**Hand-over after the visit: carton-handling arm**

The customer makes packing equipment and sells it from a catalogue to small factories. Their buyers lift cartons off a belt by hand all day. They want a six-axis collaborative arm with a vacuum gripper, standing on its own pedestal, that works beside people without a fence. They expect to sell 200 a year.

**Work**
- Reach 900 mm from shoulder axis to tool face; payload 15 kg, gripper included.
- Cartons 420 × 250 × 87 mm, up to 12 kg, held from above and tipped up to 45° for a label scanner.
- Belt 750 mm high. Pick and set down up to 650 mm from the arm's vertical axis.
- The usual cycle stays within half a turn either way; now and then the base swings 300° either way.
- Tool speed 1 m/s. Cartons placed within 1 mm.

**People**
- It must feel contact and stop, with two independent channels (category 3, ISO 13849-1).
- If the mains fail it holds its load. A trapped person must be freed without mains.
- Operators teach it by hand at the arm, and its state must show from all sides.

**Site**
- Packing halls up to 35 °C, IP54.
- Footprint within 600 × 650 mm; floor anchors are allowed.
- Two people lift the arm off for transport: 40 kg at most. It goes back on without new teaching.

**What it connects to**
- Their control cabinet stays. It gives 48 V at 10 A lasting and 25 A for 2 s, a separate 24 V brake line with battery back-up, two safe-stop lines and a fieldbus, through one cable with a 9-pole M23 plug.
- Compressed air at 5 bar, its valve in the cabinet.
- Tool face to ISO 9409-1-50-4-M6, with 1 A at 24 V for other tools from their catalogue.

# The design

**What a 12 kg carton asks of each joint**

The gripper stands 221 mm off the tool face, so a carton's centre lies 265 beyond the face and 386 from the wrist axis J5. I allow 3 kg for the gripper, centred about 130 beyond the face. At 45° the wrist holds (118 N × 0.386 + 29 N × 0.25) × 0.71 = 37 Nm. With the gripper's axis level it would be 53 Nm.

With the arm stretched out level and the carton at 45°, load and gripper put 118 × 1.05 + 29 × 0.96 = 152 Nm on the shoulder. The links add about 90 by estimate. The elbow sees 118 × 0.64 + 29 × 0.55 = 91 Nm, plus about 25 from the links beyond it. I rate J1 and J2 at 255 Nm, the elbow J3 at 125 and J4 to J6 at 48. Peaks are 346, 163 and 50.

**Link lengths and pedestal height**

The reach splits into 411 for the upper arm, 368 for the forearm and 121 from wrist to tool face. The pedestal is 900 high, and a 15 mm plate, the base and the shoulder's casting put the shoulder axis at 1,068. To hold a carton on the belt the wrist must be at 750 + 87 + 221 + 121 = 1,179. The wrist then reaches √(779² − 111²) = 771 mm out, against the 650 asked.

Each link hangs from one side of its joint. A fork would give a second bearing, but would enclose a shoulder drive 167 long, which could then come out only with the fork open.

**Feeling a touch**

Motor current is the cheap way to sense contact. At 255 Nm and 75% gear efficiency, friction takes 85 Nm, or 94 N at 900 mm, which would hide a push on a person. So each joint has a steel torque sensor between the gear's fixed ring and the casting. The output bearing sits on the sensor's front wall, so tilting loads bypass the measuring beams. In the large sensor 24 beams, about 3.5 × 3 at the middle of the windows, carry 346 Nm at 44 mm radius: 31 MPa mean shear.

Two separate strain-gauge bridges and two position rings, one on the motor and one on the output, feed two processors. Either one shuts the drive and closes the brake.

**Gears, motors and bearings**

A planetary train with 5 arc minutes of play would let the carton wander 1.5 mm at 1.05 m. Strain wave gears avoid that: sizes 32, 25 and 20, at 160, 160 and 100 to 1.

- **J1, J2:** 2.4 Nm × 160 × 0.75 = 288 Nm against 255; the gear bears 281.
- **J3:** 1.25 × 160 × 0.75 = 150 against 125; the gear bears 140.
- **J4 to J6:** 0.65 × 100 × 0.75 = 48.8 against 48; the gear bears 64.

At 150°/s the large motor turns at 4,000 rpm and makes 0.112 × 419 × √(2/3) = 38 V, so the 48 V supply still drives it. Spring brakes of 3.2, 1.6 and 0.8 Nm hold 512, 256 and 80 Nm through the gears, above every peak.

J1's crossed roller bearing may run under 313 Nm of tilt and sees about 240. J4 carries the whole forearm overhung, about 100 Nm. The small bearing's 91 would fail, so J4 has the small gear and motor behind J3's 156 Nm bearing.

**Castings, tube and caps**

At 200 a year the curved hollow links are cored sand castings in A356, milled at their seats. A cutter can't reach inside the forearm's swept neck, and a die can't release it.

The upper arm is two castings joined by a 95 × 82 tube of 6061, which avoids one casting over half a metre long. The tube is bonded, with three M4 screws at each end. At its turned-down end 240 Nm gives 8 MPa.

Caps are moulded in PC-ABS with 2.5 mm walls and close on foam gaskets squeezed from 1.5 to 1. The base's cover, of 2.5 sheet, closes on such a gasket too, as bare metal would let dust and splashes in to the plugs. Cover and foam fill 3.5 of a recess 5 deep, where cap heads would stand out 1.5 under the foot, so its screws are countersunk. Shafts, sensors and output flanges are turned from 42CrMo4.

**Getting heat out**

The sensor's thin waist is a poor path for heat. An aluminium sleeve bridges it from the gear cover to the casting, through a soft filler that takes no torque. On J1 and J2 an aluminium block also draws up to 10 W from the drive's transistors.

**Six cups**

Three cups at 150 pitch on each of two rails, 140 apart, cover 364 × 204 of the carton. Six times 95 N is 570 N against 118 N of weight. Tipped to 45°, the carton pulls 83 N off the cups and 83 N along them, which at a friction of 0.5 takes 83 + 83 / 0.5 = 250 N; the grip on the customer's card is to be tested. Each cup has its own ejector, so a leaking cup doesn't drain the rest, and each rail has its own hose.

**Wires inside, air outside**

Ten loose wires, a bundle 4.6 across, run through steel tubes of 18 and 13 bore inside the drives; only six go on to the tool. They are held on both sides of each joint and twist between. Two 8 mm hoses won't pass a 13 bore, so the air runs outside in a conduit with 2,700 of free length. It is gripped at the pedestal and the flange and slides through two 35 mm rings between.

**A stiff pedestal**

The column is 220 square with a 6 wall, in S235. A swing of 240 Nm tilts its 748 mm by 0.02 mrad. A 100 × 3 tube would tilt 0.5 mrad and use half the placing error. Plates are laser cut and welded.

The arm sits on two pins 168 apart, one in a hole and one in a slot. Play of 0.05 turns it by 0.3 mrad at most, 0.3 mm at 1.05 m.

**Bought parts**

Gear sets, bearings, frameless motors, brakes, code rings, seals, connectors, ejectors and cups are bought.

**Assembly and service**

Each drive is built and calibrated on the bench as a cartridge, then screwed into its casting from the front. Boards and plugs lie under the caps. A cartridge comes out only after the link on its output is off, and for J2, J3 and J5 the cartridge in that link comes out first. The shoulder's and wrist's screws need a ball-end driver at up to 21° and a short key for the final torque.

**Check against the brief**

- **Reach 900 mm:** met, 411 + 368 + 121.
- **Payload 15 kg:** met. The wrist holds it at any tilt with its centre up to 195 beyond the tool face. With the arm stretched out level, the elbow allows (125 − 25) / 147 N = 0.68 m from its axis, or about 190 beyond the tool face, and less if the links come out heavier.
- **12 kg carton at 45°:** met at the wrist, 37 Nm of 48. With the arm stretched out, the estimates give 116 of 125 at the elbow and 242 of 255 at the shoulder; these margins are thin and are to be tested. With its axis level, this gripper is limited to 10 kg.
- **Belt work at 650 mm:** met, 771.
- **Swing of 300°:** the joint turns 360° either way. The conduit bends tightly near the ends, so lasting cycles stay within 180°; its life is to be tested, and so is that of the wires that twist inside the joints.
- **1 m/s:** met. J2 alone at 150°/s moves the tool face at 2.4 m/s, and the controller limits it.
- **Placing within 1 mm:** to be tested. The output rings read to 19 bits, 0.013 mm at 1.05 m.
- **Contact stop, category 3:** two channels of sensing and shut-off; to be assessed and tested.
- **Holding without mains, freeing a person:** brakes close without power, and the separate brake line can lift them; to be tested. For the load this isn't met, as the carton stays on the cups only while air flows. Before release the gripper needs catches that hold the carton from below without air or power, as a leaky carton would drain any stored vacuum. How they get under a carton that lies on the belt, and out again when it is set down, has to be worked out. With them the gripper may weigh no more than 3 kg, since a 12 kg carton takes the rest of the 15; that is still to be shown.
- **Teaching and signals:** four keys on the wrist and a light ring above the flange; guiding by hand is to be tested.
- **IP54:** not met yet, and to be tested. The rings between links are loose and leave a gap of 0.3, which must be sealed before release. A lip has to be worked out that closes it with little drag, and the contact sensing must allow for that drag: each 1 Nm reads like a push of 1.1 N at 900 mm.
- **35 °C:** to be tested; I estimate 70 to 82 °C at the large drives. People can touch the castings round them, so the outside has to be measured before release; if it could burn, J1 and J2 must work at a lower duty, with fewer cartons an hour.
- **Footprint:** met, a floor plate of 500 × 560. Above the floor, the hose loop reaches about 630 behind the arm's vertical axis.
- **Arm under 40 kg:** not sure yet. 32 kg is budgeted; a sum of the pieces comes nearer 36, and 39 with the gripper on. The gripper should come off first, and the first arm has to be weighed; if it passes 40, the castings must get lighter.
- **Refitting without teaching:** the pins bring it back within 0.3 mm; to be tested together with the placing.
- **Supply:** met for power, about 400 W of 480 lasting. J2's rated torque at full speed takes 255 × 2.62 / 0.75 = 890 W, so it is only for 2 s. The 9-pole plug has room for the eight lines: two each for power, stops and bus, one for the brakes and one for earth. The arm's bus is CAN; the customer must be asked whether the cabinet's fieldbus is too; if not, a gateway is needed between them.
- **Air:** not shown. The ejectors are made for 5 bar, but over 4 m of hose with a 6 bore takes some of the cabinet's 5. The loss has to be worked out from their air use; if the cups then hold too little, wider hoses or ejectors for a lower pressure are needed.
- **Tool face and 1 A:** met, with 1.5 A at each of two sockets.
- **200 a year:** the processes suit it; six cap moulds are not costed.

Known weak spots: the carton drops if the air fails, since only the cups hold it. The model still lacks the catches, and the seals between the links. The gripper and pedestal stop J5 and J2 short of their full turns. The controller stops the elbow at 125° of bend, since further in J4 could turn the forearm's barrel into the upper arm or the shoulder; at 125° the barrel's end still passes about 154 from J2's axis, and the shoulder reaches out 136. Over the belt, the wrist so comes no nearer than about 345 to the arm's vertical axis.

design.py (build123d, millimetres) builds the pieces and their assembly, and ends with product, the parts list, where each made piece names the folder of its shop programs. Its other words: bodies: what moves as one, the first standing still; joins: how the copies of a body hold; joints: a tree, each at 0 in the pose drawn; couples: gears, screws, belts and cables; order: each copy with the way it comes from, and how far; show: about six seconds of the product at work; stands: false if it is held, hung or bolted down; mounted: what a wall, door or bench holds; yearly: how many are made in a year; spec: the ratings, loads, sizes and flows of such a product; drives: what moves each axis; tools: tool points with their payload; unit: two parts of one bought reducer or screw; harnesses: wires and cables with their ends, holds and runs, cut to length; tolerances: datums, sizes and fits that matter, by piece. Part 1 of 4:

FILE: design.py
"""Six-axis collaborative arm (900 mm, 15 kg) with a six-cup vacuum gripper, on a pedestal."""

import math
from functools import cache
from types import SimpleNamespace as Sizes

from build123d import *


# ---------------------------------------------------------------- axes and pose
PEDESTAL_H, MOUNT_T = 900, 15
SHOULDER_H, UPPER_ARM, FOREARM, WRIST_L = 153, 411, 368, 121
SIDE_STEP, TUBE_Y = 34.5, 180  # forearm and arm tube beside J1
POSE = {"J1": 0, "J2": 30, "J3": 47, "J4": 0, "J5": 103, "J6": 0}  # from straight up
TRAVEL = {"J1": 360, "J2": 360, "J3": 125, "J4": 360, "J5": 360, "J6": 360}  # with J3 further in, J4 could turn the forearm's barrel into the shoulder
SPEED = {"J1": 150, "J2": 150, "J3": 180, "J4": 225, "J5": 225, "J6": 225}

# ---------------------------------------------------------------- fits and fasteners
GAP = 1.5  # between two links
SLIP, BOND, GLIDE = 0.05, 0.06, 0.6  # play on the diameter: pilots, bonded seats, loose plastic rings
SEAT, REGISTER = 0.01, 0.01  # ground seats are k5, M5 in a bore and g5 where a ring floats; the pilots that centre a gear are H6 on h5
EDGE, SPOT = 0.5, 1.6  # lead-in chamfers; depth of spot faces in cast skin
G18, G14 = 9.73, 13.16  # ISO 228 pipe threads G1/8 and G1/4
PITCH = {3: 0.5, 4: 0.7, 5: 0.8, 6: 1, 8: 1.25, G18: 0.907, 10: 0.75, G14: 1.337, 23: 1}
CLEAR = {3: 3.4, 4: 4.5, 5: 5.5, 6: 6.6, 8: 9}
HEAD = {3: 5.5, 4: 7, 5: 8.5, 6: 10, 8: 13}
KEY = {3: 2.5, 4: 3, 5: 4, 6: 5, 8: 6}
WASHER = {4: (4.3, 9, 0.8), 5: (5.3, 10, 1), 6: (6.4, 12, 1.6)}  # ISO 7089, 300 HV
CONE = 2.24  # ISO 10642 head over thread

# ---------------------------------------------------------------- joint cartridges; z runs inward from the output face
SPIGOT_L, PILOT_L, LIP_L, BALL_W, SPRING_T = 3, 2.5, 2.5, 7, 1
CARRIER_FLANGE, CARRIER_WALL, COVER_SPIGOT, CAM_RECESS, CAM_SETBACK, RIM_RELIEF = 3.5, 9.5, 3.8, 2, 0.3, 1
RETAINER, RETAINER_GROOVE, RETAINER_L = (3, 1), (0.7, 1.1), 2.3  # spiral ring: wall and thickness; its groove: depth and width; the bore behind the bearing
BRAKE_PILOT, SHIM_T, STUD_L, TRACK_L = 1.4, 1, 5, 12  # shims are picked from 0.1 to 1.9; the seal's hardened track
WINDOW_D, GAUGE_T, POTTING_T, FLAT_DEPTH, LEAD_HOLE, LEAD_BORE = 8, 0.3, 1, 0.7, 7, 5.6
SLEEVE_Z, SLEEVE_SLOT, FILLER_T, PASTE_T, PIN_CLOCK = 3, 9, 0.5, 0.1, 12
CODE_D, CODE_BORE, CODE_L, CODE_LIP, CODE_HUB, CODE_SUNK = 56, 41, 4, 1.5, 2, 5
CODE_INNER_D, CODE_INNER_T, CODE_INNER_L, CODE_GAP, CHIP_H = 35, 2, 8, 0.4, 0.9
STEADY_FLOAT = 1  # the end room on each side of the inner ring of the cable tube's bearing
CODES = {"MOTOR": ("iC-MU", 1.28, 64), "OUTPUT": ("iC-MU150", 1.5, 32)}  # reader, its pole width, pole pairs: master tracks 52.15 and 30.56 across
TRACK_STEP = 3.6  # from the master track inward to the nonius track
PCB_T, READER_D, BOARD_BORE, BOARD_FLAT, BOARD_PCD, BOARD_CLOCK = 1.6, 76, 16, 6.8, 65, 60
STANDOFF_L, GUIDE_BORE, GUIDE_RIM, TONGUE_Y, TONGUE_H = 6, 11, 1.5, 4.5, 7
READER_LIFT, DRIVE_LIFT = SHIM_T + STANDOFF_L, STANDOFF_L
READER_PIN, READER_PINS_AT, READER_PIN_DEEP, STACKER_PINS = (2, 16), (135, 270), 6, 24
HEAT_SPAN, HEAT_W, HEAT_SHELF, HEAT_PLAY, HEAT_SCREWS = (11, 46), 44, 3, 0.7, (3, 86.6, 23, 30)  # screws: thread, pitch circle, degrees to each side, length
HEAT_PAD, HEAT_PAD_X = (13, 22, 2.5), 19.5
MOTOR_AT, LINK_AT, BRAKE_AT, GAUGE_AT, STACKER_AT, STACKER_R = 0, 90, 150, 210, 225, 29.5  # degrees round the cartridge
NOTCHES = {MOTOR_AT: 4, LINK_AT: 6, BRAKE_AT: 3, GAUGE_AT: 3}
SOCKETS = {"tube": (0, -21), "link": (0, 19), "brake": (-25, 12), "winding": (-21, 21), "gauge": (-24, -12), "pad": (-17, 0)}
BUS = "+48V GND CANH STO_A +24V_BRAKE +48V GND CANL PE STO_B".split()
FUSED_BUS = [*BUS[:5], "+48V_TOOL", *BUS[5:], "GND"]  # with the fused branch that the last drive gives the tool
DRIVE = Sizes(name="Drive board", d=76, plug="MR30", socket_x=29, outlet=FUSED_BUS)
LARGE_DRIVE = Sizes(name="Large drive board", d=92, plug="MR60", socket_x=32, outlet=BUS)
EFFICIENCY = 0.75  # of the gears


def cartridge(**sizes):
    """The sizes of one joint, with the depth of each face."""
    j = Sizes(**sizes)
    j.seat = j.hub_t + j.outer_w  # the sensor's flange meets the casting
    j.cup_z = j.hub_t + j.inner_w
    j.spline_z = j.cup_z + j.cup_l
    j.waist_from, j.waist_to = j.seat + j.wall_t, j.spline_z - j.ring_t
    j.cover_z = j.spline_z + j.spline_w
    j.carrier_z = j.cover_z + j.cover_t
    j.front_z = j.carrier_z + COVER_SPIGOT - RETAINER_L - BALL_W
    j.stack_z = j.carrier_z + COVER_SPIGOT + 1 + j.winding
    j.lead_z = j.stack_z + j.stack + j.winding - 2.5
    j.rear_z = j.stack_z + j.stack + j.winding + 1.5
    j.brake_z = j.rear_z + CARRIER_WALL
    j.back_z = j.brake_z + j.brake_l
    j.reader_z = j.back_z + READER_LIFT
    j.drive_z = j.reader_z + PCB_T + DRIVE_LIFT
    j.code_z = j.reader_z - CHIP_H - CODE_GAP
    j.tail_z, j.tail_d = j.code_z - CODE_L, j.rear[0] - 1
    j.steady_z = j.code_z - CODE_INNER_L - STEADY_FLOAT - j.steady[2]
    j.tube_z = j.code_z - CODE_LIP - SHIM_T
    j.mouth_d, j.case_d = j.flange_d + 1, j.spline_d + 4
    j.sleeve_bore = max(j.case_d + 2 * FILLER_T, j.race_d + 3)
    j.amps = round(j.rated / j.ratio / EFFICIENCY / j.kt, 1)
    return j


# Screw circles are (thread, pitch circle, count, screw length); the screws are class 12.9 with a locking patch. Pins are (diameter, length, radius).
# Ball bearings are (bore, outside, width); steady bears the cable tube's far end. tilt_nm: the tilting moment that the output bearing may run under.
# rated lies under both gear_nm, the mean load that the gear may bear, and the motor's lasting torque through the gear.
# kt, in N m an ampere, gives 38.5 V of back EMF at most at the joint's top speed, so that the 48 V bus still drives the rated current there.
LARGE = cartridge(
    name="Large", front_name="Large", size=32, ratio=160, gear_nm=281, tilt_nm=313, rated=255, peak=346, drive=LARGE_DRIVE,
    hub_name="Large", hub_d=92, hub_t=12, spigot_d=48, pilot_d=40, pin=(5, 12, 42), link_t=10,
    link=(6, 70, 8, 22), hub=(6, 70, 8, 16), race=(4, 104, 12, 25), cup=(8, 40, 8, 20), spline=(5, 100, 12, 25), mount=(5, 132, 8, 16), mount_pin=(5, 12),
    cam=(4, 41, 4, 20), carrier=(3, 104, 6, 8), brake=(3, 70, 3, 20),
    race_d=112, inner_d=84, seal=(96, 5), outer_w=18, inner_w=22.5, flange_d=143, flange_t=7, body_d=120, wall_t=8, waist=(91, 85), ring_t=8, windows=24, rib_t=14,
    teeth_d=81.3, cup_l=23.8, boss=(52, 26, 7), spline_d=110, spline_w=14, cover_t=9.5, front=(50, 65, BALL_W), rear=(40, 52, BALL_W),
    shaft_bore=29, tube=(22, 18), tube_seal=(32, 5), steady=(20, 32, BALL_W),
    stator_d=85, stack=23, winding=5.5, rim=2.2, air_d=63, magnet_bore=51, carrier_d=92, brake_d=80, brake_l=19, motor_nm=2.4, kt=0.112, brake_nm=3.2, lead="AWG14",
    grams=dict(outer=560, inner=640, spline=445, cup=178, cam=245, stack=291, windings=173, magnets=191, brake=420, disc=45))
MEDIUM_OUTPUT = dict(
    tilt_nm=156, hub_name="Medium", hub_d=70, hub_t=10, spigot_d=34, pilot_d=30, pin=(4, 10, 31.7), link_t=8, link=(5, 52, 8, 16), hub=(5, 52, 8, 12), race=(3, 79, 12, 20),
    race_d=85, inner_d=63, seal=(73, 4), outer_w=15, inner_w=18.5)
SLIM_TUBE = dict(shaft_bore=19.4, tube=(16, 13), tube_seal=(22, 3), steady=(15, 21, 4))
MEDIUM = cartridge(
    name="Medium", front_name="Medium", size=25, ratio=160, gear_nm=140, rated=125, peak=163, drive=DRIVE, **MEDIUM_OUTPUT, **SLIM_TUBE,
    cup=(6, 30, 8, 16), spline=(4, 75, 12, 20), mount=(4, 104, 8, 16), mount_pin=(4, 10), cam=(3, 32, 4, 12), carrier=(3, 82, 6, 8), brake=(3, 61, 3, 16),
    flange_d=113, flange_t=6, body_d=94, wall_t=6, waist=(70, 66), ring_t=7, windows=20, rib_t=12,
    teeth_d=63.5, cup_l=21.8, boss=(40, 20, 5.5), spline_d=85, spline_w=10, cover_t=8, front=(40, 52, BALL_W), rear=(30, 42, BALL_W),
    stator_d=70, stack=18, winding=5, rim=2, air_d=51, magnet_bore=40, carrier_d=75, brake_d=70, brake_l=16, motor_nm=1.25, kt=0.093, brake_nm=1.6, lead="AWG16",
    grams=dict(outer=270, inner=290, spline=210, cup=84, cam=115, stack=161, windings=113, magnets=113, brake=280, disc=30))
SMALL = cartridge(
    name="Small", front_name="Small", size=20, ratio=100, gear_nm=64, tilt_nm=91, rated=48, peak=50, drive=DRIVE, **SLIM_TUBE,
    hub_name="Small", hub_d=52, hub_t=9, spigot_d=26, pilot_d=22, pin=(3, 8, 23), link_t=8,
    link=(4, 35, 6, 16), hub=(4, 35, 6, 10), race=(3, 64, 8, 16), cup=(5, 25, 8, 12), spline=(3, 62, 12, 16), mount=(3, 84, 6, 12), mount_pin=(3, 8),
    cam=(3, 28.5, 4, 10), carrier=(3, 68, 3, 8), brake=(3, 53, 3, 12),
    race_d=70, inner_d=46, seal=(56, 4), outer_w=13, inner_w=16.5, flange_d=90, flange_t=5, body_d=78, wall_t=6, waist=(58, 54), ring_t=6, windows=16, rib_t=10,
    teeth_d=50.8, cup_l=21.3, boss=(33, 18, 4.5), spline_d=70, spline_w=7.5, cover_t=8, front=(35, 47, BALL_W), rear=(30, 42, BALL_W),
    stator_d=57, stack=16, winding=4, rim=1.6, air_d=43, magnet_bore=35, carrier_d=62, brake_d=62, brake_l=14, motor_nm=0.65, kt=0.12, brake_nm=0.8, lead="AWG20",
    grams=dict(outer=190, inner=140, spline=130, cup=56, cam=50, stack=118, windings=40, magnets=50, brake=165, disc=18))
# J4 carries the whole forearm overhung: the small gear and motor behind the medium output bearing
STOUT = cartridge(**{**vars(SMALL), **MEDIUM_OUTPUT, "front_name": "Elbow", "mount": (3, 99, 8, 12), "flange_d": 105, "body_d": 93, "rib_t": 8,
                     "grams": {**SMALL.grams, "outer": 270, "inner": 290}})

# ---------------------------------------------------------------- links
CAP_WALL, SEAM_SLANT, CAP_PULL, CAP_DRAFT = 2.5, 50, 12, 0.6  # a bullet's cap leaves its mould at a slant
GASKET_FREE, GASKET_T = 1.5, 1  # closed-cell EPDM foam, squeezed by a third
TAB_W, TAB_T, TAB_DROP, TAB_PLAY, TAB_SEAT, CAP_SPIGOT = 9, 4.2, 12, 0.25, (28, 11), 12  # what holds the caps
SEAM_R, BROW_DROP = 40, 7  # the curve from a seam's brow into its slant; the cap screws' centres under the brow
TAB_ANGLES, TAB_LEAD, BARREL_SCREWS, CROWN_R = (-100, -45, 45, 100), (1.2, 2), (60, 180, 300), 25
SPINE_W, SPINE_H, SPINE_FROM, DIMPLE_Z = (24, 18), 1, 30, 23

# Bullets turn about z, with the mouth below and the face for the joint before them toward +y. skin: (z, radius)
# seam: its height on the axis. brow: (height on the axis, slant) of the seam's nearly level front, which curves into the slant at the sides
SHOULDER = Sizes(name="Shoulder", own=LARGE, side=LARGE, wall=5, face=84, boss=78, blend=8, seam=49, brow=(23, 18), tie_z=48,
                 skin=[(-111.5, 78.5), (-60, 80.5), (0, 81), (40, 79.5), (70, 73.5), (92, 62), (106, 47), (112, 34)])
ELBOW = Sizes(name="Elbow", own=STOUT, side=MEDIUM, wall=4.5, face=66, boss=61, blend=8, seam=36, tie_z=40,
              skin=[(-70.5, 56.5), (-35, 61.5), (5, 63.5), (45, 61), (75, 54), (97, 43), (110, 30), (114, 22)])
WRIST = Sizes(name="Wrist", own=SMALL, side=SMALL, wall=4, face=55, boss=49.5, blend=6, seam=33, brow=(17, 0), tie_z=32,
              skin=[(-61.5, 50), (-30, 51.5), (5, 52), (40, 50.5), (70, 46), (92, 39), (103, 32)])

# Barrels turn about y, with the neck toward +z. skin: (y, radius); neck: (z, y, half width in x, half width in y, lean); socket: (diameter, depth, throat)
# screws: (thread, count, clock) round the socket; the arm tube is bonded, and one of its three screws at each end faces the shoulder
LOWER = Sizes(name="Lower arm", own=LARGE, wall=5, blend=14, seam=254, back_d=140, socket=(93, 24, 84), screws=(4, 3, 90),
              skin=[(85.5, 78), (130, 85), (190, 87), (240, 81), (270, 69), (288, 53), (296, 36)],
              neck=[(10, 176, 76, 73, 0), (55, 176, 74, 72, 0), (88, 177, 68, 67, 0), (108, 179, 60, 59, 0), (122, TUBE_Y, 51, 51, 0)])
# The upper end is one egg that swells out of the tube, and its cap is cut from the same egg. skin is only the boss round its mouth; full: 2 would be an ellipse
UPPER = Sizes(name="Upper arm", own=MEDIUM, wall=4.5, blend=12, seam=248, back_d=104, socket=(93, 24, 84), screws=(4, 3, 90), full=2.3,
              skin=[(102, 61), (TUBE_Y, 61)],
              neck=[(-70, 188, 10, 14, 0), (-67, 188, 23, 33, 0), (-59, 189, 40, 58, 0), (-46, 190, 55, 78, 0), (-27, 190, 66, 92, 0), (-3, 190, 71, 97, 0),
                    (22, 190, 71, 94, 0), (46, 188, 69, 86, 0), (68, 185, 65, 75, 0), (86, 182, 59, 63, 0), (100, TUBE_Y, 51, 51, 0)])
EGG_FADE, EGG_SUNK, EGG_SCREWS = 60, 1.2, (85, 180, 275)  # the egg turns round over this length toward the socket; its cap screws lie so far under the skin
FORE = Sizes(name="Forearm", own=SMALL, wall=4.5, blend=12, seam=178, back_d=92, socket=(96, 18, 88), screws=(5, 8, 0),
             skin=[(56.5, 49.5), (100, 53.5), (150, 54), (185, 50.5), (208, 42.5), (220, 32), (225, 19)],
             neck=[(10, 122, 40, 44, 0), (55, 119, 36, 40, 6), (95, 112, 32, 33, 16), (125, 100, 32, 32, 24), (150, 87, 32, 32, 31), (180, 66, 34, 34, 37),
                   (215, 36, 41, 39, 28), (248, 11, 49, 47, 11), (270, 1, 53, 53, 2), (288, 0, 54.5, 54.5, 0)])
TUBE_D, TUBE_BORE, SOCKET_SCREW_R = 95, 82, 53
TUBE_L = UPPER_ARM - LOWER.neck[-1][0] - UPPER.neck[-1][0]
SOCKET_WELLS = {3: (10, 7.2), 4: (11, 8.2), 5: (13, 10.2)}  # by thread: the well, and the countersink on its floor
ROOT_D, ROOT_BORE, ROOT_PLAY, ROOT_PIN, ROOT_PIN_AT, ROOT_TIE_R = 110, 82, 0.03, (3, 8, 51.5), 22.5, 35
BAND_T, BAND_SEAT = 1.4, [(54.8, 0.5), (54.8, 17), (53.7, 25)]  # the band over the forearm's screws; (radius, z) of its inside
TIE_L, TIE_W, TIE_H, TIE_SCREWS, TIE_SLOT, TIE_SEAT, BUNDLE_R = 19, 8, 5.6, 11, (4, 1.6), 20, 2.3  # saddles for the bus

BASE_H, BASE_D, FOOT_W, FOOT_T, FOOT_R, FOOT_BOLTS = 40, 157, 186, 10, 16, 152
BASE_ROOM, BASE_COVER_D, BASE_COVER_T, BASE_RECESS, BASE_COVER_PCD, BASE_PINS = 130, 150, 2.5, 5, 140, 168
BASE_PIN_D, BASE_PIN_DEEP, BASE_SLOT_L, BASE_SLOT_PLAY = 5, 5.5, 7, 0.03  # one pin locates the foot in a hole, the other clocks it in a slot
INLET_Z, INLET_W, INLET_BORE, INLET_FLANGE, INLET_SCREWS, EARTH_R, EARTH_ANGLE, LUG_T = 17.5, 34, 20, (28, 3), 21, 52, 130, 0.8
BASE_TIES = {"base": -20, "inlet": 210}  # degrees round the roof
PLUG_FROM, PLUG_L, PLUG_DROP, SUPPLY_D = 12, 96, 30, 11
MOUNT_W, MOUNT_BOLTS = 196, 120

# Flange unit; z runs outward from J6's output face
BODY_D, BODY_L, BODY_NECK, BODY_ROOM, BODY_FLOOR, LIGHT_L, LIGHT_BORE, LED_Z = 98, 37, 80, 62, 10, 15, 88, 12.5
FLANGE_D, FLANGE_L, FLANGE_SCREWS, FLANGE_ROOM, M8_Z, M8_SEAT = 84, 21, (4, 73, 6, 16), (36, 12), 7.2, 41
FLANGE_PIN, FLANGE_PIN_AT, FLANGE_POSITION = (4, 10), 60, 0.025  # the last is the zone that pilot and pin hole each lie in
ISO_SPIGOT, ISO_PROUD, ISO_RECESS, ISO_DEEP, ISO_PCD, ISO_PIN = 63, 6.5, 31.5, 6.2, 50, 6  # ISO 9409-1-50-4-M6
TOOL_BOARD_D, TOOL_BOARD_BORE, TOOL_BOARD_PCD, TOOL_BOARD_CLOCK, GROMMET_D = 55, 14, 47, 30, 17
TOOL_SOCKETS = {"bus": (0, -14), "left": (-15, -3), "right": (15, -3), "light": (0, 19)}
PAD_D, PAD_H, PAD_LIFT, PAD_BOARD_D, PAD_PCD, PAD_SOCKET = 62, 12, 4, 54, 44, (-17, 0)
KEYS, KEY_D, KEY_PCD, KEY_SHEET, SWITCH_H, KEY_SQUEEZE = 4, 11, 30, 1.2, 2.8, 0.7

# ---------------------------------------------------------------- gripper; z runs outward from the tool flange
POST_FLANGE, POST_STEM, POST_FOOT, POST_L, POST_PCD = (78, 13), 34, (42, 7), 79, 22
PLATE_L, PLATE_W, PLATE_T, PLATE_BOLTS, PLATE_WINDOW = 230, 166, 8, 200, (56, 90)
POST_PIN, POST_PINS = (5, 12), 24
RAIL_L, RAIL_W, RAIL_H, RAIL_PITCH, CUP_PITCH, GAUGE_X = 360, 26, 24, 140, 150, 60
SLOT_W, SLOT_ROOM, SLOT_LIP, SLOT_DEEP, GALLERY_D, GALLERY_Z = 6.2, 11.5, 2, 8.6, 8.8, 15  # T-slot 6 and the air gallery
ADAPTER_L, EJECTOR_L, EJECTOR_AXIS, BELLOWS_L, LIP_H, LIP_D = 12, 45, 24, 33, 20, 64
SUCTION_D, CUP_PORT_L = 8, 11  # inside the ejector
CARTON, CARTON_SHIFT = (420, 250, 87), (10, 5)
CONDUIT_D, CONDUIT_BORE, EYE_H, SADDLE_H, STRAP_W, STRAP_T = 28.5, 21, 34, 7, 18, 1.5
HOLDER_TILT, EYE_L, EYE_WALL = 18, 36, 4  # the lean of a holder's head; a slide ring's sleeve
EYE_BORE = 35  # the conduit slides in it

# ---------------------------------------------------------------- pedestal
TOP_W, TOP_T, TOP_FRONT, TOP_BACK = 220, 20, -140, 210
COLUMN_W, COLUMN_R, COLUMN_Y, LEDGE, LEDGE_T = 220, 12, 140, (250, 270), 20  # a square tube, and the plate that caps it
HEAD_W, HEAD_H, HEAD_INSET, GUSSET_H, GUSSET_TOE, SIDE_T = 190, 100, 5, 255, (4, 10), 10  # the head between ledge and top plate
STRUT_W, STRUT_X = 20, 64
COLUMN_WALL, STRUT_WALL, WALL_T, WALL_FRONT, VENT_D = 6, 2, 6, 70, 12
FLOOR_PLATE, FLOOR_T, FLOOR_Y, ANCHORS = (500, 560), 12, 40, (440, 500)
HEAD_Z = PEDESTAL_H - TOP_T - HEAD_H
COLUMN_H, STRUT_H = HEAD_Z - LEDGE_T - FLOOR_T, PEDESTAL_H - TOP_T - FLOOR_T
SIDE_HOLES, HOLDER_SPOT, HOLDER_H = [(12, 72), (35, 72), (184, 32)], (190, 55), 50  # (y, below the top plate); the pedestal's holder reaches out past the ledge

UP, DOWN = (Align.CENTER, Align.CENTER, Align.MIN), (Align.CENTER, Align.CENTER, Align.MAX)
FLIP = Rot(180, 0, 0)
ALONG_Z = Plane((0, 0, 0), x_dir=(0, -1, 0), z_dir=(-1, 0, 0))
ALONG_Y = Plane((0, 0, 0), x_dir=(0, 0, -1), z_dir=(1, 0, 0))


# ================================================================ features
def polar(r, angle):
    return r * math.cos(math.radians(angle)), r * math.sin(math.radians(angle))


def circle(pcd, count, z=0, way=1, clock=0):
    """Places on a screw circle, their z pointing out of the face."""
    return [Pos(*polar(pcd / 2, clock + k * 360 / count), z) * (Rot() if way > 0 else FLIP) for k in range(count)]


def grid(a, b, z=0, way=1):
    return [Pos(x * a / 2, y * b / 2, z) * (Rot() if way > 0 else FLIP) for x, y in ((1, 1), (-1, 1), (-1, -1), (1, -1))]


def radial(r, angle, z):
    return Rot(0, 0, angle) * Pos(r, 0, z) * Rot(0, 90, 0)


def holes(name, places, d, depth, kind="drill", through=True, bore=None, cone=0):
    """Like holes. kind: drill, tap, ream or flat; bore: (diameter, depth) of a counterbore; cone: a countersink's diameter."""
    core = round(d - PITCH[d], 1) if kind == "tap" else d - 0.2 if kind == "ream" else d
    beyond = 0 if through else 1.6 * PITCH[d] if kind == "tap" else 0.7 if kind == "ream" else 0
    return Sizes(name=name, places=places, d=d, depth=depth, kind=kind, through=through, bore=bore, cone=cone, core=core, drilled=depth + beyond)


def sunk(m):
    """The counterbore that hides a cap screw's head."""
    return HEAD[m] + 0.5, m + 0.5


def seat_depth(h):
    """A countersink in a drilled well begins on the drill's point."""
    return h.bore[1] + 0.3 * (h.bore[0] - h.cone)


def drills(patterns):
    """What the holes take away."""
    cutters = []
    for h in patterns:
        over = 1 if h.through else 0
        cutter = Solid.make_cylinder(h.d / 2, h.depth + over + 1, Plane.XY.offset(-h.depth - over))
        if h.drilled > h.depth:
            cutter += Solid.make_cylinder(h.core / 2, h.drilled, Plane.XY.offset(-h.drilled))
        if h.bore:
            cutter += Solid.make_cylinder(h.bore[0] / 2, h.bore[1] + 1, Plane.XY.offset(-h.bore[1]))
        if h.cone:
            over, floor = (0, seat_depth(h)) if h.bore else (2.5, 0)
            if h.bore:
                cutter += Solid.make_cone(h.cone / 2, h.bore[0] / 2, floor - h.bore[1], Plane.XY.offset(-floor))
            cutter += Solid.make_cone(h.d / 2, h.cone / 2 + over, (h.cone - h.d) / 2 + over, Plane.XY.offset((h.d - h.cone) / 2 - floor))
        cutters += [place * cutter for place in h.places]
    return cutters


def turning(start, outer, inner, edge=EDGE):
    """A stepped round piece: (diameter, z where it ends) outside and inside."""
    return Sizes(start=start, end=outer[-1][1], outer=outer, inner=inner, edge=edge)


def contour(t, way):
    """(radius, z) along the outside (way 1) or the bore (-1), with each standing edge chamfered."""
    steps, z0, points = t.outer if way > 0 else t.inner, t.start, []
    for k, (d, z1) in enumerate(steps):
        rise = [way * (d - steps[n][0]) / 2 if 0 <= n < len(steps) else 9 for n in (k - 1, k + 1)]
        a, b = (min(t.edge, v) if v > 0 and d else 0 for v in rise)
        points += [(d / 2 - way * a, z0), (d / 2, z0 + a), (d / 2, z1 - b), (d / 2 - way * b, z1)]
        z0 = z1
    return [p for p, q in zip(points, [(-1, 0)] + points) if math.dist(p, q) > 1e-6]


def half_section(points):
    return Face(Wire.make_polygon([(r, 0, z) for r, z in points]))


def profile(t):
    return half_section(contour(t, 1) + contour(t, -1)[::-1])


def band(outer, inner, z0, z1, edge=0):
    return profile(turning(z0, [(outer, z1)], [(inner, z1)], edge))


def bored(start, steps):
    """The half section of a stepped bore that opens at start."""
    points = contour(turning(start, steps, steps), -1)[:-1]
    return half_section([(0, start - 1), (points[0][0], start - 1), *points[:-1], (steps[-1][0] / 2, steps[-1][1]), (0, steps[-1][1])])


def threads(patterns):
    return [{"male": False, "d": h.d, "pitch": PITCH[h.d], "from": point(p), "to": point(p, 0, 0, -h.depth)} for h in patterns if h.kind == "tap" for p in h.places]


def stud(d, z0, z1, male=True):
    return {"male": male, "d": d, "pitch": PITCH[d], "from": [0, 0, z0], "to": [0, 0, z1]}


def point(frame, x=0, y=0, z=0):
    return [round(v, 4) for v in (frame * Pos(x, y, z)).position]


def toward(frame, x=0, y=0, z=1):
    return [round(v, 6) for v in ((frame * Pos(x, y, z)).position - frame.position).normalized()]


# ================================================================ joint cartridge: made pieces
def link_clock(j):
    """No screw of the next link lies at the bottom of its circle, so the driver passes over the cap's seam."""
    return 22.5 if j.link[2] == 8 else 0


def link_places(j, z, way):
    return circle(*j.link[1:3], z, way, link_clock(j))


def hub_places(j, z):
    return circle(*j.hub[1:3], z, -1, link_clock(j) + 180 / j.hub[2])


def pin_place(j, z, way):
    return circle(2 * j.pin[2], 1, z, way, link_clock(j) + PIN_CLOCK)


def mount_pin_place(j, z, way):
    return circle(j.mount[1], 1, z, way, 180 / j.mount[2])


def pin_hole(name, places, pin, spare=0):
    """Takes half of a pin: it stands on the floor of the hole that it is pressed into, and has room to spare in the other."""
    return holes(name, places, pin[0], pin[1] / 2 + spare, "ream", False)


def link_holes(j, frame):
    """The screw and pin holes of a link that sits on the output face at frame."""
    return [holes("joint screws", [frame * p for p in link_places(j, 0, 1)], CLEAR[j.link[0]], j.link_t + 2),
            pin_hole("clocking pin", [frame * p for p in pin_place(j, 0, 1)], j.pin, 0.5)]


def tie_screws(z=0):
    return circle(TIE_SCREWS, 2, z, 1, 90)


def tie_threads(seats):
    return holes("saddle threads", [seat * p for seat in seats for p in tie_screws()], 3, 5.2, "tap", False)


def tie_seats(seats):
    """Spot faces and threads for the saddles on a cast wall."""
    return [holes("saddle seats", [seat * Pos(0, 0, SPOT) for seat in seats], TIE_SEAT, SPOT, "flat", False), tie_threads(seats)]


def output_flange_plan(j):
    end = j.hub_t + PILOT_L
    return (turning(-SPIGOT_L, [(j.spigot_d - SLIP, 0), (j.hub_d, j.hub_t), (j.pilot_d - SLIP, end)], [(j.tube[1], 0), (j.tube[0], end)]),
            [holes("bearing screws", hub_places(j, 0), CLEAR[j.hub[0]], j.hub_t, bore=sunk(j.hub[0])),
             holes("link threads", link_places(j, 0, -1), j.link[0], j.hub_t, "tap"),
             pin_hole("clocking pin", pin_place(j, 0, -1), j.pin)])


def make_output_flange(j):
    shape, patterns = output_flange_plan(j)
    with BuildPart() as flange:
        revolve(profile(shape), Axis.Z)
        add(drills(patterns), mode=Mode.SUBTRACT)
    return flange.part


def cable_tube_plan(j, stock=0):
    """The bearing floats on its far end, and shim and code ring stop at the end face. stock: left on their seat for grinding."""
    return turning(0, [(j.tube[0] - (0 if stock else BOND), j.steady_z - STEADY_FLOAT), (j.steady[0] - SEAT + stock, j.tube_z)], [(j.tube[1], j.tube_z)], 0.2), []


def seal_track(j):
    """The stretch of the cable tube under the seal's lip: induction hardened to 56 HRC, and plunge ground."""
    lip = shaft_z(j) + 1.5
    return lip - TRACK_L / 2, lip + TRACK_L / 2


def make_cable_tube(j):
    with BuildPart() as tube:
        revolve(profile(cable_tube_plan(j)[0]), Axis.Z)
    return tube.part


def window_z(j):
    return j.wall_t + WINDOW_D / 2 + 1


def torque_sensor_plan(j, stock=0):
    """From the seat: the front wall bears the roller bearing, and the beams of the waist bear the gear's reaction. stock: left in both pilots for grinding."""
    rear, waist_to = j.spline_z - j.seat, j.waist_to - j.seat
    windows = [radial(j.waist[0] / 2, GAUGE_AT + (k + 0.5) * 360 / j.windows, window_z(j)) for k in range(j.windows)]
    return (turning(-j.flange_t, [(j.flange_d, 0), (j.body_d - SLIP, SLEEVE_Z), (j.sleeve_bore - BOND, j.wall_t), (j.waist[0], waist_to), (j.case_d, rear + LIP_L)],
                    [(j.race_d + REGISTER - stock, 0), (j.waist[1], rear), (j.spline_d + REGISTER - stock, rear + LIP_L)]),
            [holes("mounting screws", circle(*j.mount[1:3], -j.flange_t, -1), CLEAR[j.mount[0]], j.flange_t),
             holes("clocking pin", mount_pin_place(j, -j.flange_t, -1), j.mount_pin[0], j.flange_t, "ream"),
             holes("bearing threads", circle(*j.race[1:3], 0, -1), j.race[0], j.wall_t, "tap"),
             holes("gear ring threads", circle(*j.spline[1:3], rear, 1, 15), j.spline[0], j.ring_t, "tap"),
             holes("windows", windows, WINDOW_D, (j.waist[0] - j.waist[1]) / 2 + 0.5)])


def make_torque_sensor(j):
    shape, patterns = torque_sensor_plan(j)
    with BuildPart() as sensor:
        revolve(profile(shape), Axis.Z)
        add(drills(patterns), mode=Mode.SUBTRACT)
    return sensor.part


def heat_sleeve_plan(j):
    """From the seat: leads the heat of gear, motor and brake past the sensor's waist into the casting's bore, where it lies in thermal paste."""
    end, bore = j.carrier_z - j.seat, j.case_d + 2 * FILLER_T
    inner = [(j.sleeve_bore, j.cover_z - LIP_L - j.seat)] * (j.sleeve_bore > bore) + [(bore, end)]
    return turning(SLEEVE_Z, [(j.body_d - 2 * PASTE_T, end)], inner, 0.3), []


def make_heat_sleeve(j):
    shape = heat_sleeve_plan(j)[0]
    with BuildPart() as sleeve:
        revolve(profile(shape), Axis.Z)
        with BuildSketch(Plane.YZ):  # the gauges' lead lies in this slot
            with Locations((0, shape.end)):
                SlotCenterToCenter(2 * (shape.end - gauge_z(j)), SLEEVE_SLOT, 90)
        extrude(amount=j.body_d, mode=Mode.SUBTRACT)
    return sleeve.part


def gear_cover_plan(j):
    """It bears on the rigid gear ring only, and is relieved over the cup's rim and the wave generator."""
    end, (head_d, head_h) = j.cover_t + COVER_SPIGOT, sunk(j.spline[0])
    inner = [(j.spline_d + REGISTER, 0), (round(j.teeth_d) + 3, RIM_RELIEF), (j.front[1] - 4, j.front_z - j.cover_z), (j.front[1] + 2 * REGISTER, end)]
    return (turning(-LIP_L, [(j.case_d, j.cover_t), (j.stator_d, end)], inner),
            [holes("gear ring screws", circle(*j.spline[1:3], end, 1, 15), CLEAR[j.spline[0]], end, bore=(head_d, head_h + COVER_SPIGOT)),
             holes("carrier threads", circle(*j.carrier[1:3], j.cover_t, 1, 60), 3, 5.3, "tap", False)])


def retainer_groove(j):
    """Its diameter, and where it begins and ends behind the front bearing."""
    (depth, width), z = RETAINER_GROOVE, j.front_z + BALL_W - j.cover_z
    return j.front[1] + 2 * depth, z, z + width


def make_gear_cover(j):
    (shape, patterns), (d, z0, z1) = gear_cover_plan(j), retainer_groove(j)
    with BuildPart() as cover:
        revolve(profile(shape), Axis.Z)
        revolve(band(d, 0, z0, z1), Axis.Z, mode=Mode.SUBTRACT)
        add(drills(patterns), mode=Mode.SUBTRACT)
    return cover.part


def shaft_z(j):
    return j.cover_z - CAM_SETBACK - CAM_RECESS


def rotor_spacer_plan(j):
    """Through it, the wave generator holds the front bearing's inner ring on its shoulder. It is faced to the measured gap."""
    end = j.front_z - j.cover_z + CAM_SETBACK
    return turning(0, [(j.front[0] + 4, end)], [(j.front[0] + SEAT + SLIP, end)], 0.2), []


def make_rotor_spacer(j):
    with BuildPart() as spacer:
        revolve(profile(rotor_spacer_plan(j)[0]), Axis.Z)
    return spacer.part


def shaft_flats(j):
    """Across the flats that drive the brake's disc, and where they begin."""
    return j.tail_d - 2 * FLAT_DEPTH, j.brake_z - shaft_z(j)


def rotor_shaft_plan(j, stock=0):
    """stock: left on the diameter of the seats of the three bearings and the code ring for grinding."""
    steps = [(j.front[0] + SEAT + stock, j.front_z + BALL_W), (j.front[0] + 4, j.stack_z - 2), (j.magnet_bore - BOND, j.stack_z + j.stack + 2),
             (j.rear[0] + 3, j.rear_z), (j.rear[0] + SEAT + stock, j.rear_z + BALL_W + 1), (j.tail_d + SEAT + stock, j.tail_z)]
    bores = [(j.tube_seal[0], shaft_z(j) + j.tube_seal[1] + 0.5), (j.shaft_bore, j.steady_z), (j.steady[1] - SEAT - stock, j.tail_z)]
    outer, inner = ([(d, z - shaft_z(j)) for d, z in rows] for rows in (steps, bores))
    return (turning(0, outer, inner, 0.3),
            [holes("wave generator threads", circle(*j.cam[1:3], 0, -1), j.cam[0], 2.5 * j.cam[0], "tap", False)])


def make_rotor_shaft(j):
    (shape, patterns), (across, start) = rotor_shaft_plan(j), shaft_flats(j)
    with BuildPart() as shaft:
        revolve(profile(shape), Axis.Z)
        with Locations((across / 2 + 2, 0, start), (-across / 2 - 2, 0, start)):
            Box(4, j.rear[0], shape.end, align=UP, mode=Mode.SUBTRACT)
        add(drills(patterns), mode=Mode.SUBTRACT)
    return shaft.part


def heat_screw_places(z):
    return [Pos(*polar(HEAT_SCREWS[1] / 2, MOTOR_AT + side * HEAT_SCREWS[2]), z) for side in (1, -1)]


def stator_carrier_plan(j):
    end, wall = j.brake_z - j.carrier_z, (j.carrier_d - j.stator_d) / 2 + j.rim
    inner = [(j.stator_d + BOND, j.stack_z + j.stack), (j.stator_d - 2 * j.rim + 1.4, j.rear_z), (j.rear[1] + BOND / 2, j.rear_z + BALL_W + SPRING_T), (j.rear[1] - 5, j.brake_z)]
    return (turning(0, [(j.case_d, CARRIER_FLANGE), (j.carrier_d, end)], [(d, z - j.carrier_z) for d, z in inner], 0.3),
            [holes("cover screws", circle(*j.carrier[1:3], 0, -1, 60), CLEAR[3], CARRIER_FLANGE),
             holes("brake threads", circle(*j.brake[1:3], end), 3, 5.5, "tap", False),
             holes("leads", [radial(j.carrier_d / 2, angle, j.lead_z - j.carrier_z) for angle in (MOTOR_AT, BRAKE_AT)], LEAD_HOLE, wall)]
            + [holes("heat bridge threads", heat_screw_places(end), HEAT_SCREWS[0], 6, "tap", False)] * (j is LARGE))


def make_stator_carrier(j):
    shape, patterns = stator_carrier_plan(j)
    with BuildPart() as carrier:
        revolve(profile(shape), Axis.Z)
        add(drills(patterns), mode=Mode.SUBTRACT)
    return carrier.part


HEAT_H, HEAT_GRIP = LARGE.drive_z - HEAT_PAD[2] - LARGE.brake_z, HEAT_SCREWS[3] - 5


def heat_bridge_steps():
    """(radius, height) of the room for the brake, and for the reader board."""
    return [(LARGE.brake_d / 2 + HEAT_PLAY, LARGE.brake_l + 1), (READER_D / 2 + HEAT_PLAY, HEAT_H - HEAT_SHELF)]


def heat_bridge_holes():
    return [holes("carrier screws", heat_screw_places(HEAT_H), CLEAR[3], HEAT_H, bore=(sunk(3)[0], HEAT_H - HEAT_GRIP))]


def make_heat_bridge():
    """Stands in thermal paste on the stator carrier, and reaches in under the large drive's transistors: their 10 W go by the heat sleeve into the casting."""
    with BuildPart() as bridge:
        with Locations((HEAT_SPAN[0], 0, 0)):
            Box(HEAT_SPAN[1] - HEAT_SPAN[0], HEAT_W, HEAT_H, align=(Align.MIN, Align.CENTER, Align.MIN))
        for r, height in heat_bridge_steps():
            Cylinder(r, height, align=UP, mode=Mode.SUBTRACT)
        add(drills(heat_bridge_holes()), mode=Mode.SUBTRACT)
    return bridge.part


def gap_ring_plan(j):
    """Lies loose between two links, and lifts out to free the cartridge."""
    return turning(0.3, [(j.mouth_d + 7, GAP), (j.mouth_d - GLIDE, 8)], [(j.mouth_d - 6, 8)], 0.3), []


def make_gap_ring(j):
    with BuildPart() as ring:
        revolve(profile(gap_ring_plan(j)[0]), Axis.Z)
    return ring.part


def cable_guide_plan():
    """Its collar is shut in between the two boards, so the drive board lifts off it."""
    end = DRIVE_LIFT + PCB_T + GUIDE_RIM + TONGUE_H
    return turning(-PCB_T, [(BOARD_BORE - GLIDE, 0), (BOARD_BORE + 2, DRIVE_LIFT - 0.2), (BOARD_BORE - GLIDE, end)], [(GUIDE_BORE, end)]), []


def cable_guide_cuts():
    """(y, z) of two steps: the flat that keys it to the drive board, and the tongue that the bus is tied to."""
    return [(0.2 - BOARD_FLAT, DRIVE_LIFT - 0.2), (TONGUE_Y, DRIVE_LIFT + PCB_T + GUIDE_RIM)]


def make_cable_guide():
    with BuildPart() as guide:
        revolve(profile(cable_guide_plan()[0]), Axis.Z)
        with Locations(*[(0, y, z) for y, z in cable_guide_cuts()]):
            Box(20, 20, 20, align=(Align.CENTER, Align.MAX, Align.MIN), mode=Mode.SUBTRACT)
    return guide.part


def reader_pin_places(z):
    return [Pos(*polar(BOARD_PCD / 2, angle), z) for angle in READER_PINS_AT]


def joint_board(d, flat):
    with BuildSketch() as bore:
        Circle(BOARD_BORE / 2)
        with Locations((0, -flat)):
            Rectangle(2 * BOARD_BORE, BOARD_BORE, align=(Align.CENTER, Align.MAX), mode=Mode.SUBTRACT)
    with BuildPart() as board:
        with BuildSketch():
            Circle(d / 2)
            add(bore.sketch, mode=Mode.SUBTRACT)
            with PolarLocations(BOARD_PCD / 2, 3, BOARD_CLOCK):
                Circle(1.6, mode=Mode.SUBTRACT)
            for angle, r in NOTCHES.items():  # the leads come up through these
                with Locations(polar(d / 2, angle)):
                    Circle(r, mode=Mode.SUBTRACT)
        extrude(amount=PCB_T)
    return board.part


def make_reader_board():
    with BuildPart() as board:
        add(joint_board(READER_D, BOARD_BORE))
        with Locations(*reader_pin_places(PCB_T)):  # two dowels centre it over the code rings
            Hole((READER_PIN[0] + SLIP) / 2)
    return board.part


def make_drive_board(drive):
    return joint_board(drive.d, BOARD_FLAT)


# ================================================================ joint cartridge: bought units
def make_roller_bearing_outer(j):
    with BuildPart() as ring:
        revolve(profile(turning(0.5, [(j.race_d, j.outer_w)], [(j.seal[0], 0.5 + j.seal[1]), (j.inner_d + 0.1, j.outer_w)], 0.3)), Axis.Z)
        with PolarLocations(j.race[1] / 2, j.race[2]):
            Hole(CLEAR[j.race[0]] / 2)
    return ring.part


def roller_bearing_threads(j):
    return [holes("output", hub_places(j, 0), j.hub[0], 2 * j.hub[0], "tap", False), holes("cup", circle(*j.cup[1:3], j.inner_w), j.cup[0], j.cup[3] - j.boss[2] + 2, "tap", False)]


def make_roller_bearing_inner(j):
    end = j.inner_w + 3
    with BuildPart() as ring:
        revolve(profile(turning(0, [(j.inner_d, j.outer_w - 0.5), (j.boss[0] + 4, j.inner_w), (j.boss[1] - REGISTER, end)], [(j.pilot_d, 3), (j.tube[0] + 0.3, end)], 0.3)), Axis.Z)
        add(drills(roller_bearing_threads(j)), mode=Mode.SUBTRACT)
    return ring.part


def make_shaft_seal(shaft, outside, w):
    r, R = shaft / 2, outside / 2
    t = min((R - r) / 4, 1.2)
    with BuildPart() as seal:
        revolve(half_section([(r + 0.8, 0), (R, 0), (R, w), (R - t, w), (R - t, t), (r + 1.8, t), (r + 1.4, w - 0.5), (r, w - 0.8), (r, w - 1.4)]), Axis.Z)
    return seal.part


def make_circular_spline(j):
    with BuildPart() as ring:
        revolve(band(j.spline_d, j.teeth_d + 0.1, 0, j.spline_w, 0.4), Axis.Z)
        with PolarLocations(j.spline[1] / 2, j.spline[2], 15):
            Hole(CLEAR[j.spline[0]] / 2)
    return ring.part


def make_flexspline(j):
    (boss, bore, thick), r, end = j.boss, j.teeth_d / 2 - 0.3, j.cup_l + j.spline_w
    with BuildPart() as cup:
        revolve(half_section([(bore / 2, 0), (boss / 2, 0), (boss / 2, 0.5), (r - 2.5, 0.5), (r, 3), (r, end), (r - 0.8, end), (r - 0.8, 3.3), (r - 2.8, 1.3),
                              (boss / 2, 1.3), (boss / 2, thick), (bore / 2, thick)]), Axis.Z)
        with PolarLocations(j.cup[1] / 2, j.cup[2]):
            Hole(CLEAR[j.cup[0]] / 2)
    return cup.part

def make_wave_generator(j):
    end = j.spline_w - CAM_SETBACK
    with BuildPart() as cam:
        revolve(profile(turning(0, [(j.teeth_d - 2.4, end)], [(j.shaft_bore, end - CAM_RECESS), (j.front[0] + SEAT + REGISTER, end)], 0.3)), Axis.Z)
        for z in (0, end - 1):  # between the races of its thin bearing
            revolve(band(0.88 * j.teeth_d, 0.76 * j.teeth_d, z, z + 1), Axis.Z, mode=Mode.SUBTRACT)
        with PolarLocations(j.cam[1] / 2, j.cam[2]):
            Hole(CLEAR[j.cam[0]] / 2)
    return cam.part


def make_ball_bearing_ring(size, outer):
    bore, d, w = size
    middle, land = (bore + d) / 2, min((d - bore) / 3, 4)
    with BuildPart() as ring:
        revolve(band(d, middle + 0.1, 0, w, 0.3) if outer else band(middle, bore, 0, w, 0.3), Axis.Z)
        play = 0.05 * outer
        revolve(band(middle + land / 2 + 2 * play, middle - 1, 0.3 * w - play, 0.7 * w + play), Axis.Z, mode=Mode.SUBTRACT if outer else Mode.ADD)
        for z in (0, w - 0.5):  # the seals lie back from the faces
            revolve(band(d - land, bore + land, z, z + 0.5), Axis.Z, mode=Mode.SUBTRACT)
    return ring.part


def make_retaining_ring(j):
    (wall, thick), d = RETAINER, retainer_groove(j)[0]
    with BuildPart() as ring:
        revolve(band(d, d - 2 * wall, 0, thick), Axis.Z)
    return ring.part


def make_shim(bore, d):
    with BuildPart() as shim:
        Cylinder(d / 2, SHIM_T, align=UP)
        Hole(bore / 2 + SLIP)
    return shim.part


def make_heat_pad():
    with BuildPart() as pad:
        Box(*HEAT_PAD, align=UP)  # 3 thick as sold; the transistors and shunts sink into it
    return pad.part


def make_wave_spring(j):
    with BuildPart() as spring:
        revolve(band(j.rear[1] - 0.6, j.rear[1] - 4.6, 0, SPRING_T), Axis.Z)
    return spring.part


def make_stator(j):
    with BuildPart() as stack:
        revolve(band(j.stator_d, j.air_d, 0, j.stack, 0.3), Axis.Z)
        with PolarLocations(j.air_d / 2, 18):
            Box(2.4, 1.2, j.stack, align=UP, mode=Mode.SUBTRACT)
    return stack.part


def make_windings(j):
    with BuildPart() as windings:
        for z in (-j.winding, j.stack):  # the end turns only
            revolve(band(j.stator_d - 2 * j.rim, j.air_d + 2.6, z, z + j.winding, 0.8), Axis.Z)
    return windings.part


def make_magnet_rotor(j):
    with BuildPart() as rotor:
        revolve(band(j.air_d - 1.2, j.magnet_bore, -2, j.stack + 2, 0.3), Axis.Z)
        with PolarLocations(j.air_d / 2, 20):
            Box(5, 0.5, 4 * j.stack, mode=Mode.SUBTRACT)
    return rotor.part


def brake_grip(j):
    return j.brake[3] - 4.5


def brake_holes(j):
    return [holes("screws", circle(*j.brake[1:3], j.brake_l), CLEAR[3], j.brake_l, bore=(6, j.brake_l - brake_grip(j))),
            holes("standoffs", circle(BOARD_PCD, 3, j.brake_l, 1, BOARD_CLOCK), 3, 7, "tap", False),
            holes("dowels", reader_pin_places(j.brake_l), READER_PIN[0], READER_PIN_DEEP, "ream", False)]


def make_brake_body(j):
    with BuildPart() as body:  # its pilot centres it in the stator carrier
        revolve(profile(turning(-BRAKE_PILOT, [(j.rear[1] - 5 - SLIP, 0), (j.brake_d, j.brake_l)], [(j.rear[0] + 4, j.brake_l)], 0.3)), Axis.Z)
        with Locations(*reader_pin_places(j.brake_l)):
            Cylinder(3, 9, align=DOWN)
        with Locations(*circle(BOARD_PCD, 3, j.brake_l, 1, BOARD_CLOCK)):  # lugs for the boards' standoffs
            Cylinder(4, 9, align=DOWN)
        revolve(band(j.brake[1] - 5, 0, 2, 5), Axis.Z, mode=Mode.SUBTRACT)  # the disc runs between end plate and armature
        add(drills(brake_holes(j)), mode=Mode.SUBTRACT)
    return body.part


def make_brake_disc(j):
    """Its hub sits on the shaft's flats, between their end and the code ring."""
    hub, end = j.tail_d + 2 * CODE_HUB, j.brake_l - CODE_SUNK - 0.05
    with BuildPart() as disc:
        revolve(profile(turning(0, [(hub, 2.15), (j.brake[1] - 6, 4.85), (hub, end)], [(0, end)], 0)), Axis.Z)
        with BuildSketch():
            Circle((j.tail_d + BOND) / 2)
            Rectangle(shaft_flats(j)[0] + BOND, j.rear[0], mode=Mode.INTERSECT)
        extrude(amount=j.brake_l, mode=Mode.SUBTRACT)
    return disc.part


def make_motor_code_ring(j):
    """From the shaft's end, which its lip stops on; a puller grips under its rim."""
    with BuildPart() as ring:
        revolve(profile(turning(j.back_z - CODE_SUNK - j.tail_z, [(j.tail_d + 2 * CODE_HUB, 0), (CODE_D, CODE_L)],
                                [(j.tail_d - SEAT, 0), (j.tail_d - 2 * CODE_LIP, CODE_LIP), (CODE_BORE, CODE_L)], 0.3)), Axis.Z)
    return ring.part


def make_output_code_ring(j):
    """Its hub is pressed on the tube's g5 seat, and its lip stops on a shim at the tube's end."""
    bore = j.steady[0]
    with BuildPart() as ring:
        revolve(profile(turning(0, [(bore + 2, 1), (bore + 2 * CODE_HUB, CODE_INNER_L - CODE_INNER_T), (CODE_INNER_D, CODE_INNER_L)],
                                [(bore - 3 * SEAT, CODE_INNER_L - CODE_LIP), (j.tube[1], CODE_INNER_L)], 0.2)), Axis.Z)
    return ring.part


def gauge_z(j):
    return window_z(j) + WINDOW_D / 2 + 1.5


def make_gauge_bridge(j):
    """Two independent full bridges, each with its own four wires, on two opposite tongues of one flexible strip, with a thermistor and a solder tab."""
    d = j.waist[0] + 0.04
    with BuildPart() as strip:
        revolve(band(d + 2 * GAUGE_T, d, window_z(j) - 2, gauge_z(j)), Axis.Z)
        with BuildSketch():
            Rectangle(2 * d, 2)
            Rectangle(2, 2 * d)
        extrude(amount=gauge_z(j), mode=Mode.INTERSECT)
        revolve(band(d + 2 * GAUGE_T, d, gauge_z(j) - 1.2, gauge_z(j) + 1.2), Axis.Z)
        with Locations((d / 2 + 0.6, 0, gauge_z(j))):
            Box(1, 6.4, 2.4)
    return strip.part


def make_gauge_potting(j):
    """Covers the gauges, and fills the windows against the gear's grease."""
    (d, bore), start, end = j.waist, j.wall_t + 0.3, j.waist_to - j.seat - 0.1
    with BuildPart() as potting:
        revolve(band(d + 2 * POTTING_T, d + 0.04, start, end), Axis.Z)
        revolve(band(d + 2 * GAUGE_T + 0.1, 0, window_z(j) - 2.1, gauge_z(j) + 1.3), Axis.Z, mode=Mode.SUBTRACT)
        with Locations(*[radial(bore / 2, (k + 0.5) * 360 / j.windows, window_z(j)) for k in range(j.windows)]):
            Cylinder(WINDOW_D / 2 - 0.02, (d - bore) / 2 + 0.6 * POTTING_T, align=UP)
        with Locations((d / 2, 0, gauge_z(j))):
            Box(4, 6.6, 2.6, mode=Mode.SUBTRACT)
    return potting.part


def make_gap_filler(j):
    """Passes heat from the gear cover to the sleeve, and is too soft to take torque from the sensor."""
    with BuildPart() as filler:
        revolve(band(j.case_d + 2 * FILLER_T, j.case_d, 0, LIP_L + j.cover_t - 2 * EDGE), Axis.Z)
        with Locations((j.case_d / 2, 0, 0)):
            Box(SLEEVE_SLOT, SLEEVE_SLOT, 4 * j.cover_t, mode=Mode.SUBTRACT)
    return filler.part


def make_stacking_header():
    with BuildPart() as header:
        Box(3.4, 1.27 * STACKER_PINS / 2 + 0.2, DRIVE_LIFT, align=UP)
    return header.part


# ================================================================ standard parts
def make_cap_screw(m, length):
    with BuildPart() as screw:
        Cylinder(HEAD[m] / 2, m, align=UP)
        Cylinder(m / 2, length, align=DOWN)
        with BuildSketch(Plane.XY.offset(m)):
            RegularPolygon(KEY[m] / 2, 6, major_radius=False)
        extrude(amount=-0.55 * m, mode=Mode.SUBTRACT)
    return screw.part


def make_countersunk_screw(m, length):
    with BuildPart() as screw:
        Cone(m / 2, CONE * m / 2, (CONE - 1) * m / 2, align=DOWN)
        Cylinder(m / 2, length, align=DOWN)
        with BuildSketch():
            RegularPolygon((KEY[m] - 0.5) / 2, 6, major_radius=False)
        extrude(amount=-0.5 * m, mode=Mode.SUBTRACT)
    return screw.part


def make_washer(m):
    bore, d, t = WASHER[m]
    with BuildPart() as washer:
        Cylinder(d / 2, t, align=UP)
        Hole(bore / 2)
    return washer.part


def make_tapping_screw():
    with BuildPart() as screw:
        Cylinder(2, 1.6, align=UP)
        Cylinder(1.1, 13, align=DOWN)
    return screw.part


def make_pin(d, length):
    with BuildPart() as pin:
        Cylinder(d / 2, length, align=UP)
        chamfer(pin.edges().filter_by(GeomType.CIRCLE), 0.3)
    return pin.part


def make_standoff(length):
    with BuildPart() as standoff:
        Cylinder(0.59 * 5.5, length, align=UP)
        chamfer(standoff.edges().filter_by(GeomType.CIRCLE), 0.44)
        with BuildSketch():
            RegularPolygon(2.75, 6, major_radius=False, rotation=30)
        extrude(amount=length, mode=Mode.INTERSECT)
        with Locations((0, 0, length)):
            Hole(1.5, 0.75 * length)
        Cylinder(1.175, 0.75, align=DOWN)
        with Locations((0, 0, -0.75)):
            Cylinder(1.5, STUD_L - 0.75, align=DOWN)
        chamfer(standoff.edges().group_by(Axis.Z)[0], 0.3)
    return standoff.part


def make_lead_bush(j):
    """Ends just short of the stator."""
    with BuildPart() as bush:
        revolve(profile(turning(0.2 - (j.carrier_d - j.stator_d) / 2, [(LEAD_HOLE - 0.1, 0), (LEAD_HOLE + 2, 1)], [(LEAD_BORE, 1)], 0.2)), Axis.Z)
    return bush.part


def make_insert():
    with BuildPart() as insert:
        Cylinder(2, 4, align=DOWN)
        Hole(1.5)
    return insert.part


# ================================================================ skins of the links
@cache
def meridian(rows):
    return Edge.make_spline([(r, z) for z, r in rows])


def radius(h, z):
    """The skin's radius at z."""
    curve, low, high = meridian(tuple(h.skin)), 0, 1
    for _ in range(20):
        middle = (low + high) / 2
        low, high = (middle, high) if (curve @ middle).Y < z else (low, middle)
    return (curve @ low).X


def spun(h, plane, wall=0):
    """The round body of a link, or the room that lies a wall inside it."""
    curve, (z0, _), (z1, _) = meridian(tuple(h.skin)), h.skin[0], h.skin[-1]
    if wall:
        curve = Edge.make_spline([curve @ (k / 16) + Vector(0, 0, wall).cross(curve % (k / 16)) for k in range(17)])
    with BuildPart() as body:
        with BuildSketch(plane):
            with BuildLine():
                add(curve)
                Polyline(curve @ 1, (0, (curve @ 1).Y), (0, (curve @ 0).Y), curve @ 0)
            make_face()
            if wall:
                with Locations((0, z1 - wall)):
                    Rectangle(z1 - z0, 2 * wall, align=(Align.CENTER, Align.MIN), mode=Mode.SUBTRACT)
        revolve(axis=Axis(plane.origin, plane.y_dir))
    return body.part


def neck(h, wall=0):
    with BuildPart() as body:
        for z, y, half_x, half_y, lean in h.neck:
            with BuildSketch(Plane(Pos(0, y, z) * Rot(lean, 0, 0))):
                with BuildLine():
                    ring = [polar(1, 90 + k * 22.5) for k in range(16)]
                    add(Edge.make_spline([(u * (half_x - wall), v * (half_y - wall)) for u, v in ring], periodic=True, parameters=list(range(17))))
                make_face()
        loft()
    return body.part


@cache
def egg_loft(rows, full, wall):
    (low, *_), (top, *_) = rows[0], rows[-1]
    shrink_x, shrink_y = (1 - wall / max(row[k] for row in rows) for k in (2, 3))
    with BuildPart() as body:
        for z, y, half_x, half_y, _ in rows:
            power = 2 / (2 + (full - 2) * min((top - z) / EGG_FADE, 1))
            ring = [[math.copysign(abs(round(v, 9)) ** power, v) for v in polar(1, 90 + k * 22.5)] for k in range(16)]
            with BuildSketch(Plane(Pos(0, y, z * (1 + wall / low)))):
                with BuildLine():
                    add(Edge.make_spline([(u * half_x * shrink_x, v * half_y * shrink_y) for u, v in ring], periodic=True, parameters=list(range(17))))
                make_face()
        loft()
    return body.part


def is_egg(h):
    return hasattr(h, "full")


def hull(h, wall=0):
    """The body that a link's cap is cut from, or the room that lies a wall inside it."""
    return egg_loft(tuple(h.neck), h.full, wall) if is_egg(h) else spun(h, ALONG_Z if is_bullet(h) else ALONG_Y, wall)


def across(y):
    """The plane square to y."""
    return Plane((0, y, 0), x_dir=(0, 0, -1), z_dir=(0, 1, 0))


def is_bullet(h):
    return hasattr(h, "side")


def mouth_frame(h):
    """The cartridge in its casting, with its y toward the side face or the neck."""
    z = h.skin[0][0] - GAP
    return Pos(0, 0, z) if is_bullet(h) else Pos(0, z, 0) * Rot(-90, 0, 180)


def side_frame(h):
    """The output face that a bullet is screwed to."""
    return Pos(0, h.face, 0) * Rot(-90, 0, 180)


def socket_frame(h):
    z, y = h.neck[-1][:2]
    return Pos(0, y, z) * FLIP


def seam_plane(h):
    return Plane(Pos(0, 0, h.seam) * Rot(SEAM_SLANT, 0, 0)) if is_bullet(h) else across(h.seam)


def has_brow(h):
    return hasattr(h, "brow")


def seam_height(h, y):
    """Of a bullet's seam, on its brow or its slant."""
    return max(z + y * math.tan(math.radians(slant)) for z, slant in [(h.seam, SEAM_SLANT), *([h.brow] if has_brow(h) else [])])


def seam_centre(h):
    """(y, z) of the centre of the curve between brow and slant."""
    (a, slope_a), (b, slope_b) = ((z + SEAM_R / math.cos(math.radians(slant)), math.tan(math.radians(slant))) for z, slant in (h.brow, (h.seam, SEAM_SLANT)))
    y = (a - b) / (slope_b - slope_a)
    return y, a + y * slope_a


def cap_side_section(h, lift):
    """All that lies over a seam with a brow, and lift clear of it, at x = 0."""
    centre, far = Vector(seam_centre(h)), 4 * h.boss
    front, rear = (centre + Vector(polar(SEAM_R - lift, slant - 90)) for slant in (h.brow[1], SEAM_SLANT))
    with BuildSketch(Plane.YZ) as side:
        with BuildLine():
            RadiusArc(front, rear, lift - SEAM_R)
            ends = rear + Vector(polar(far, SEAM_SLANT)), front - Vector(polar(far, h.brow[1]))
            Polyline(rear, ends[0], (ends[1].X, ends[0].Y), ends[1], front)
        make_face()
    return side.sketch.face()
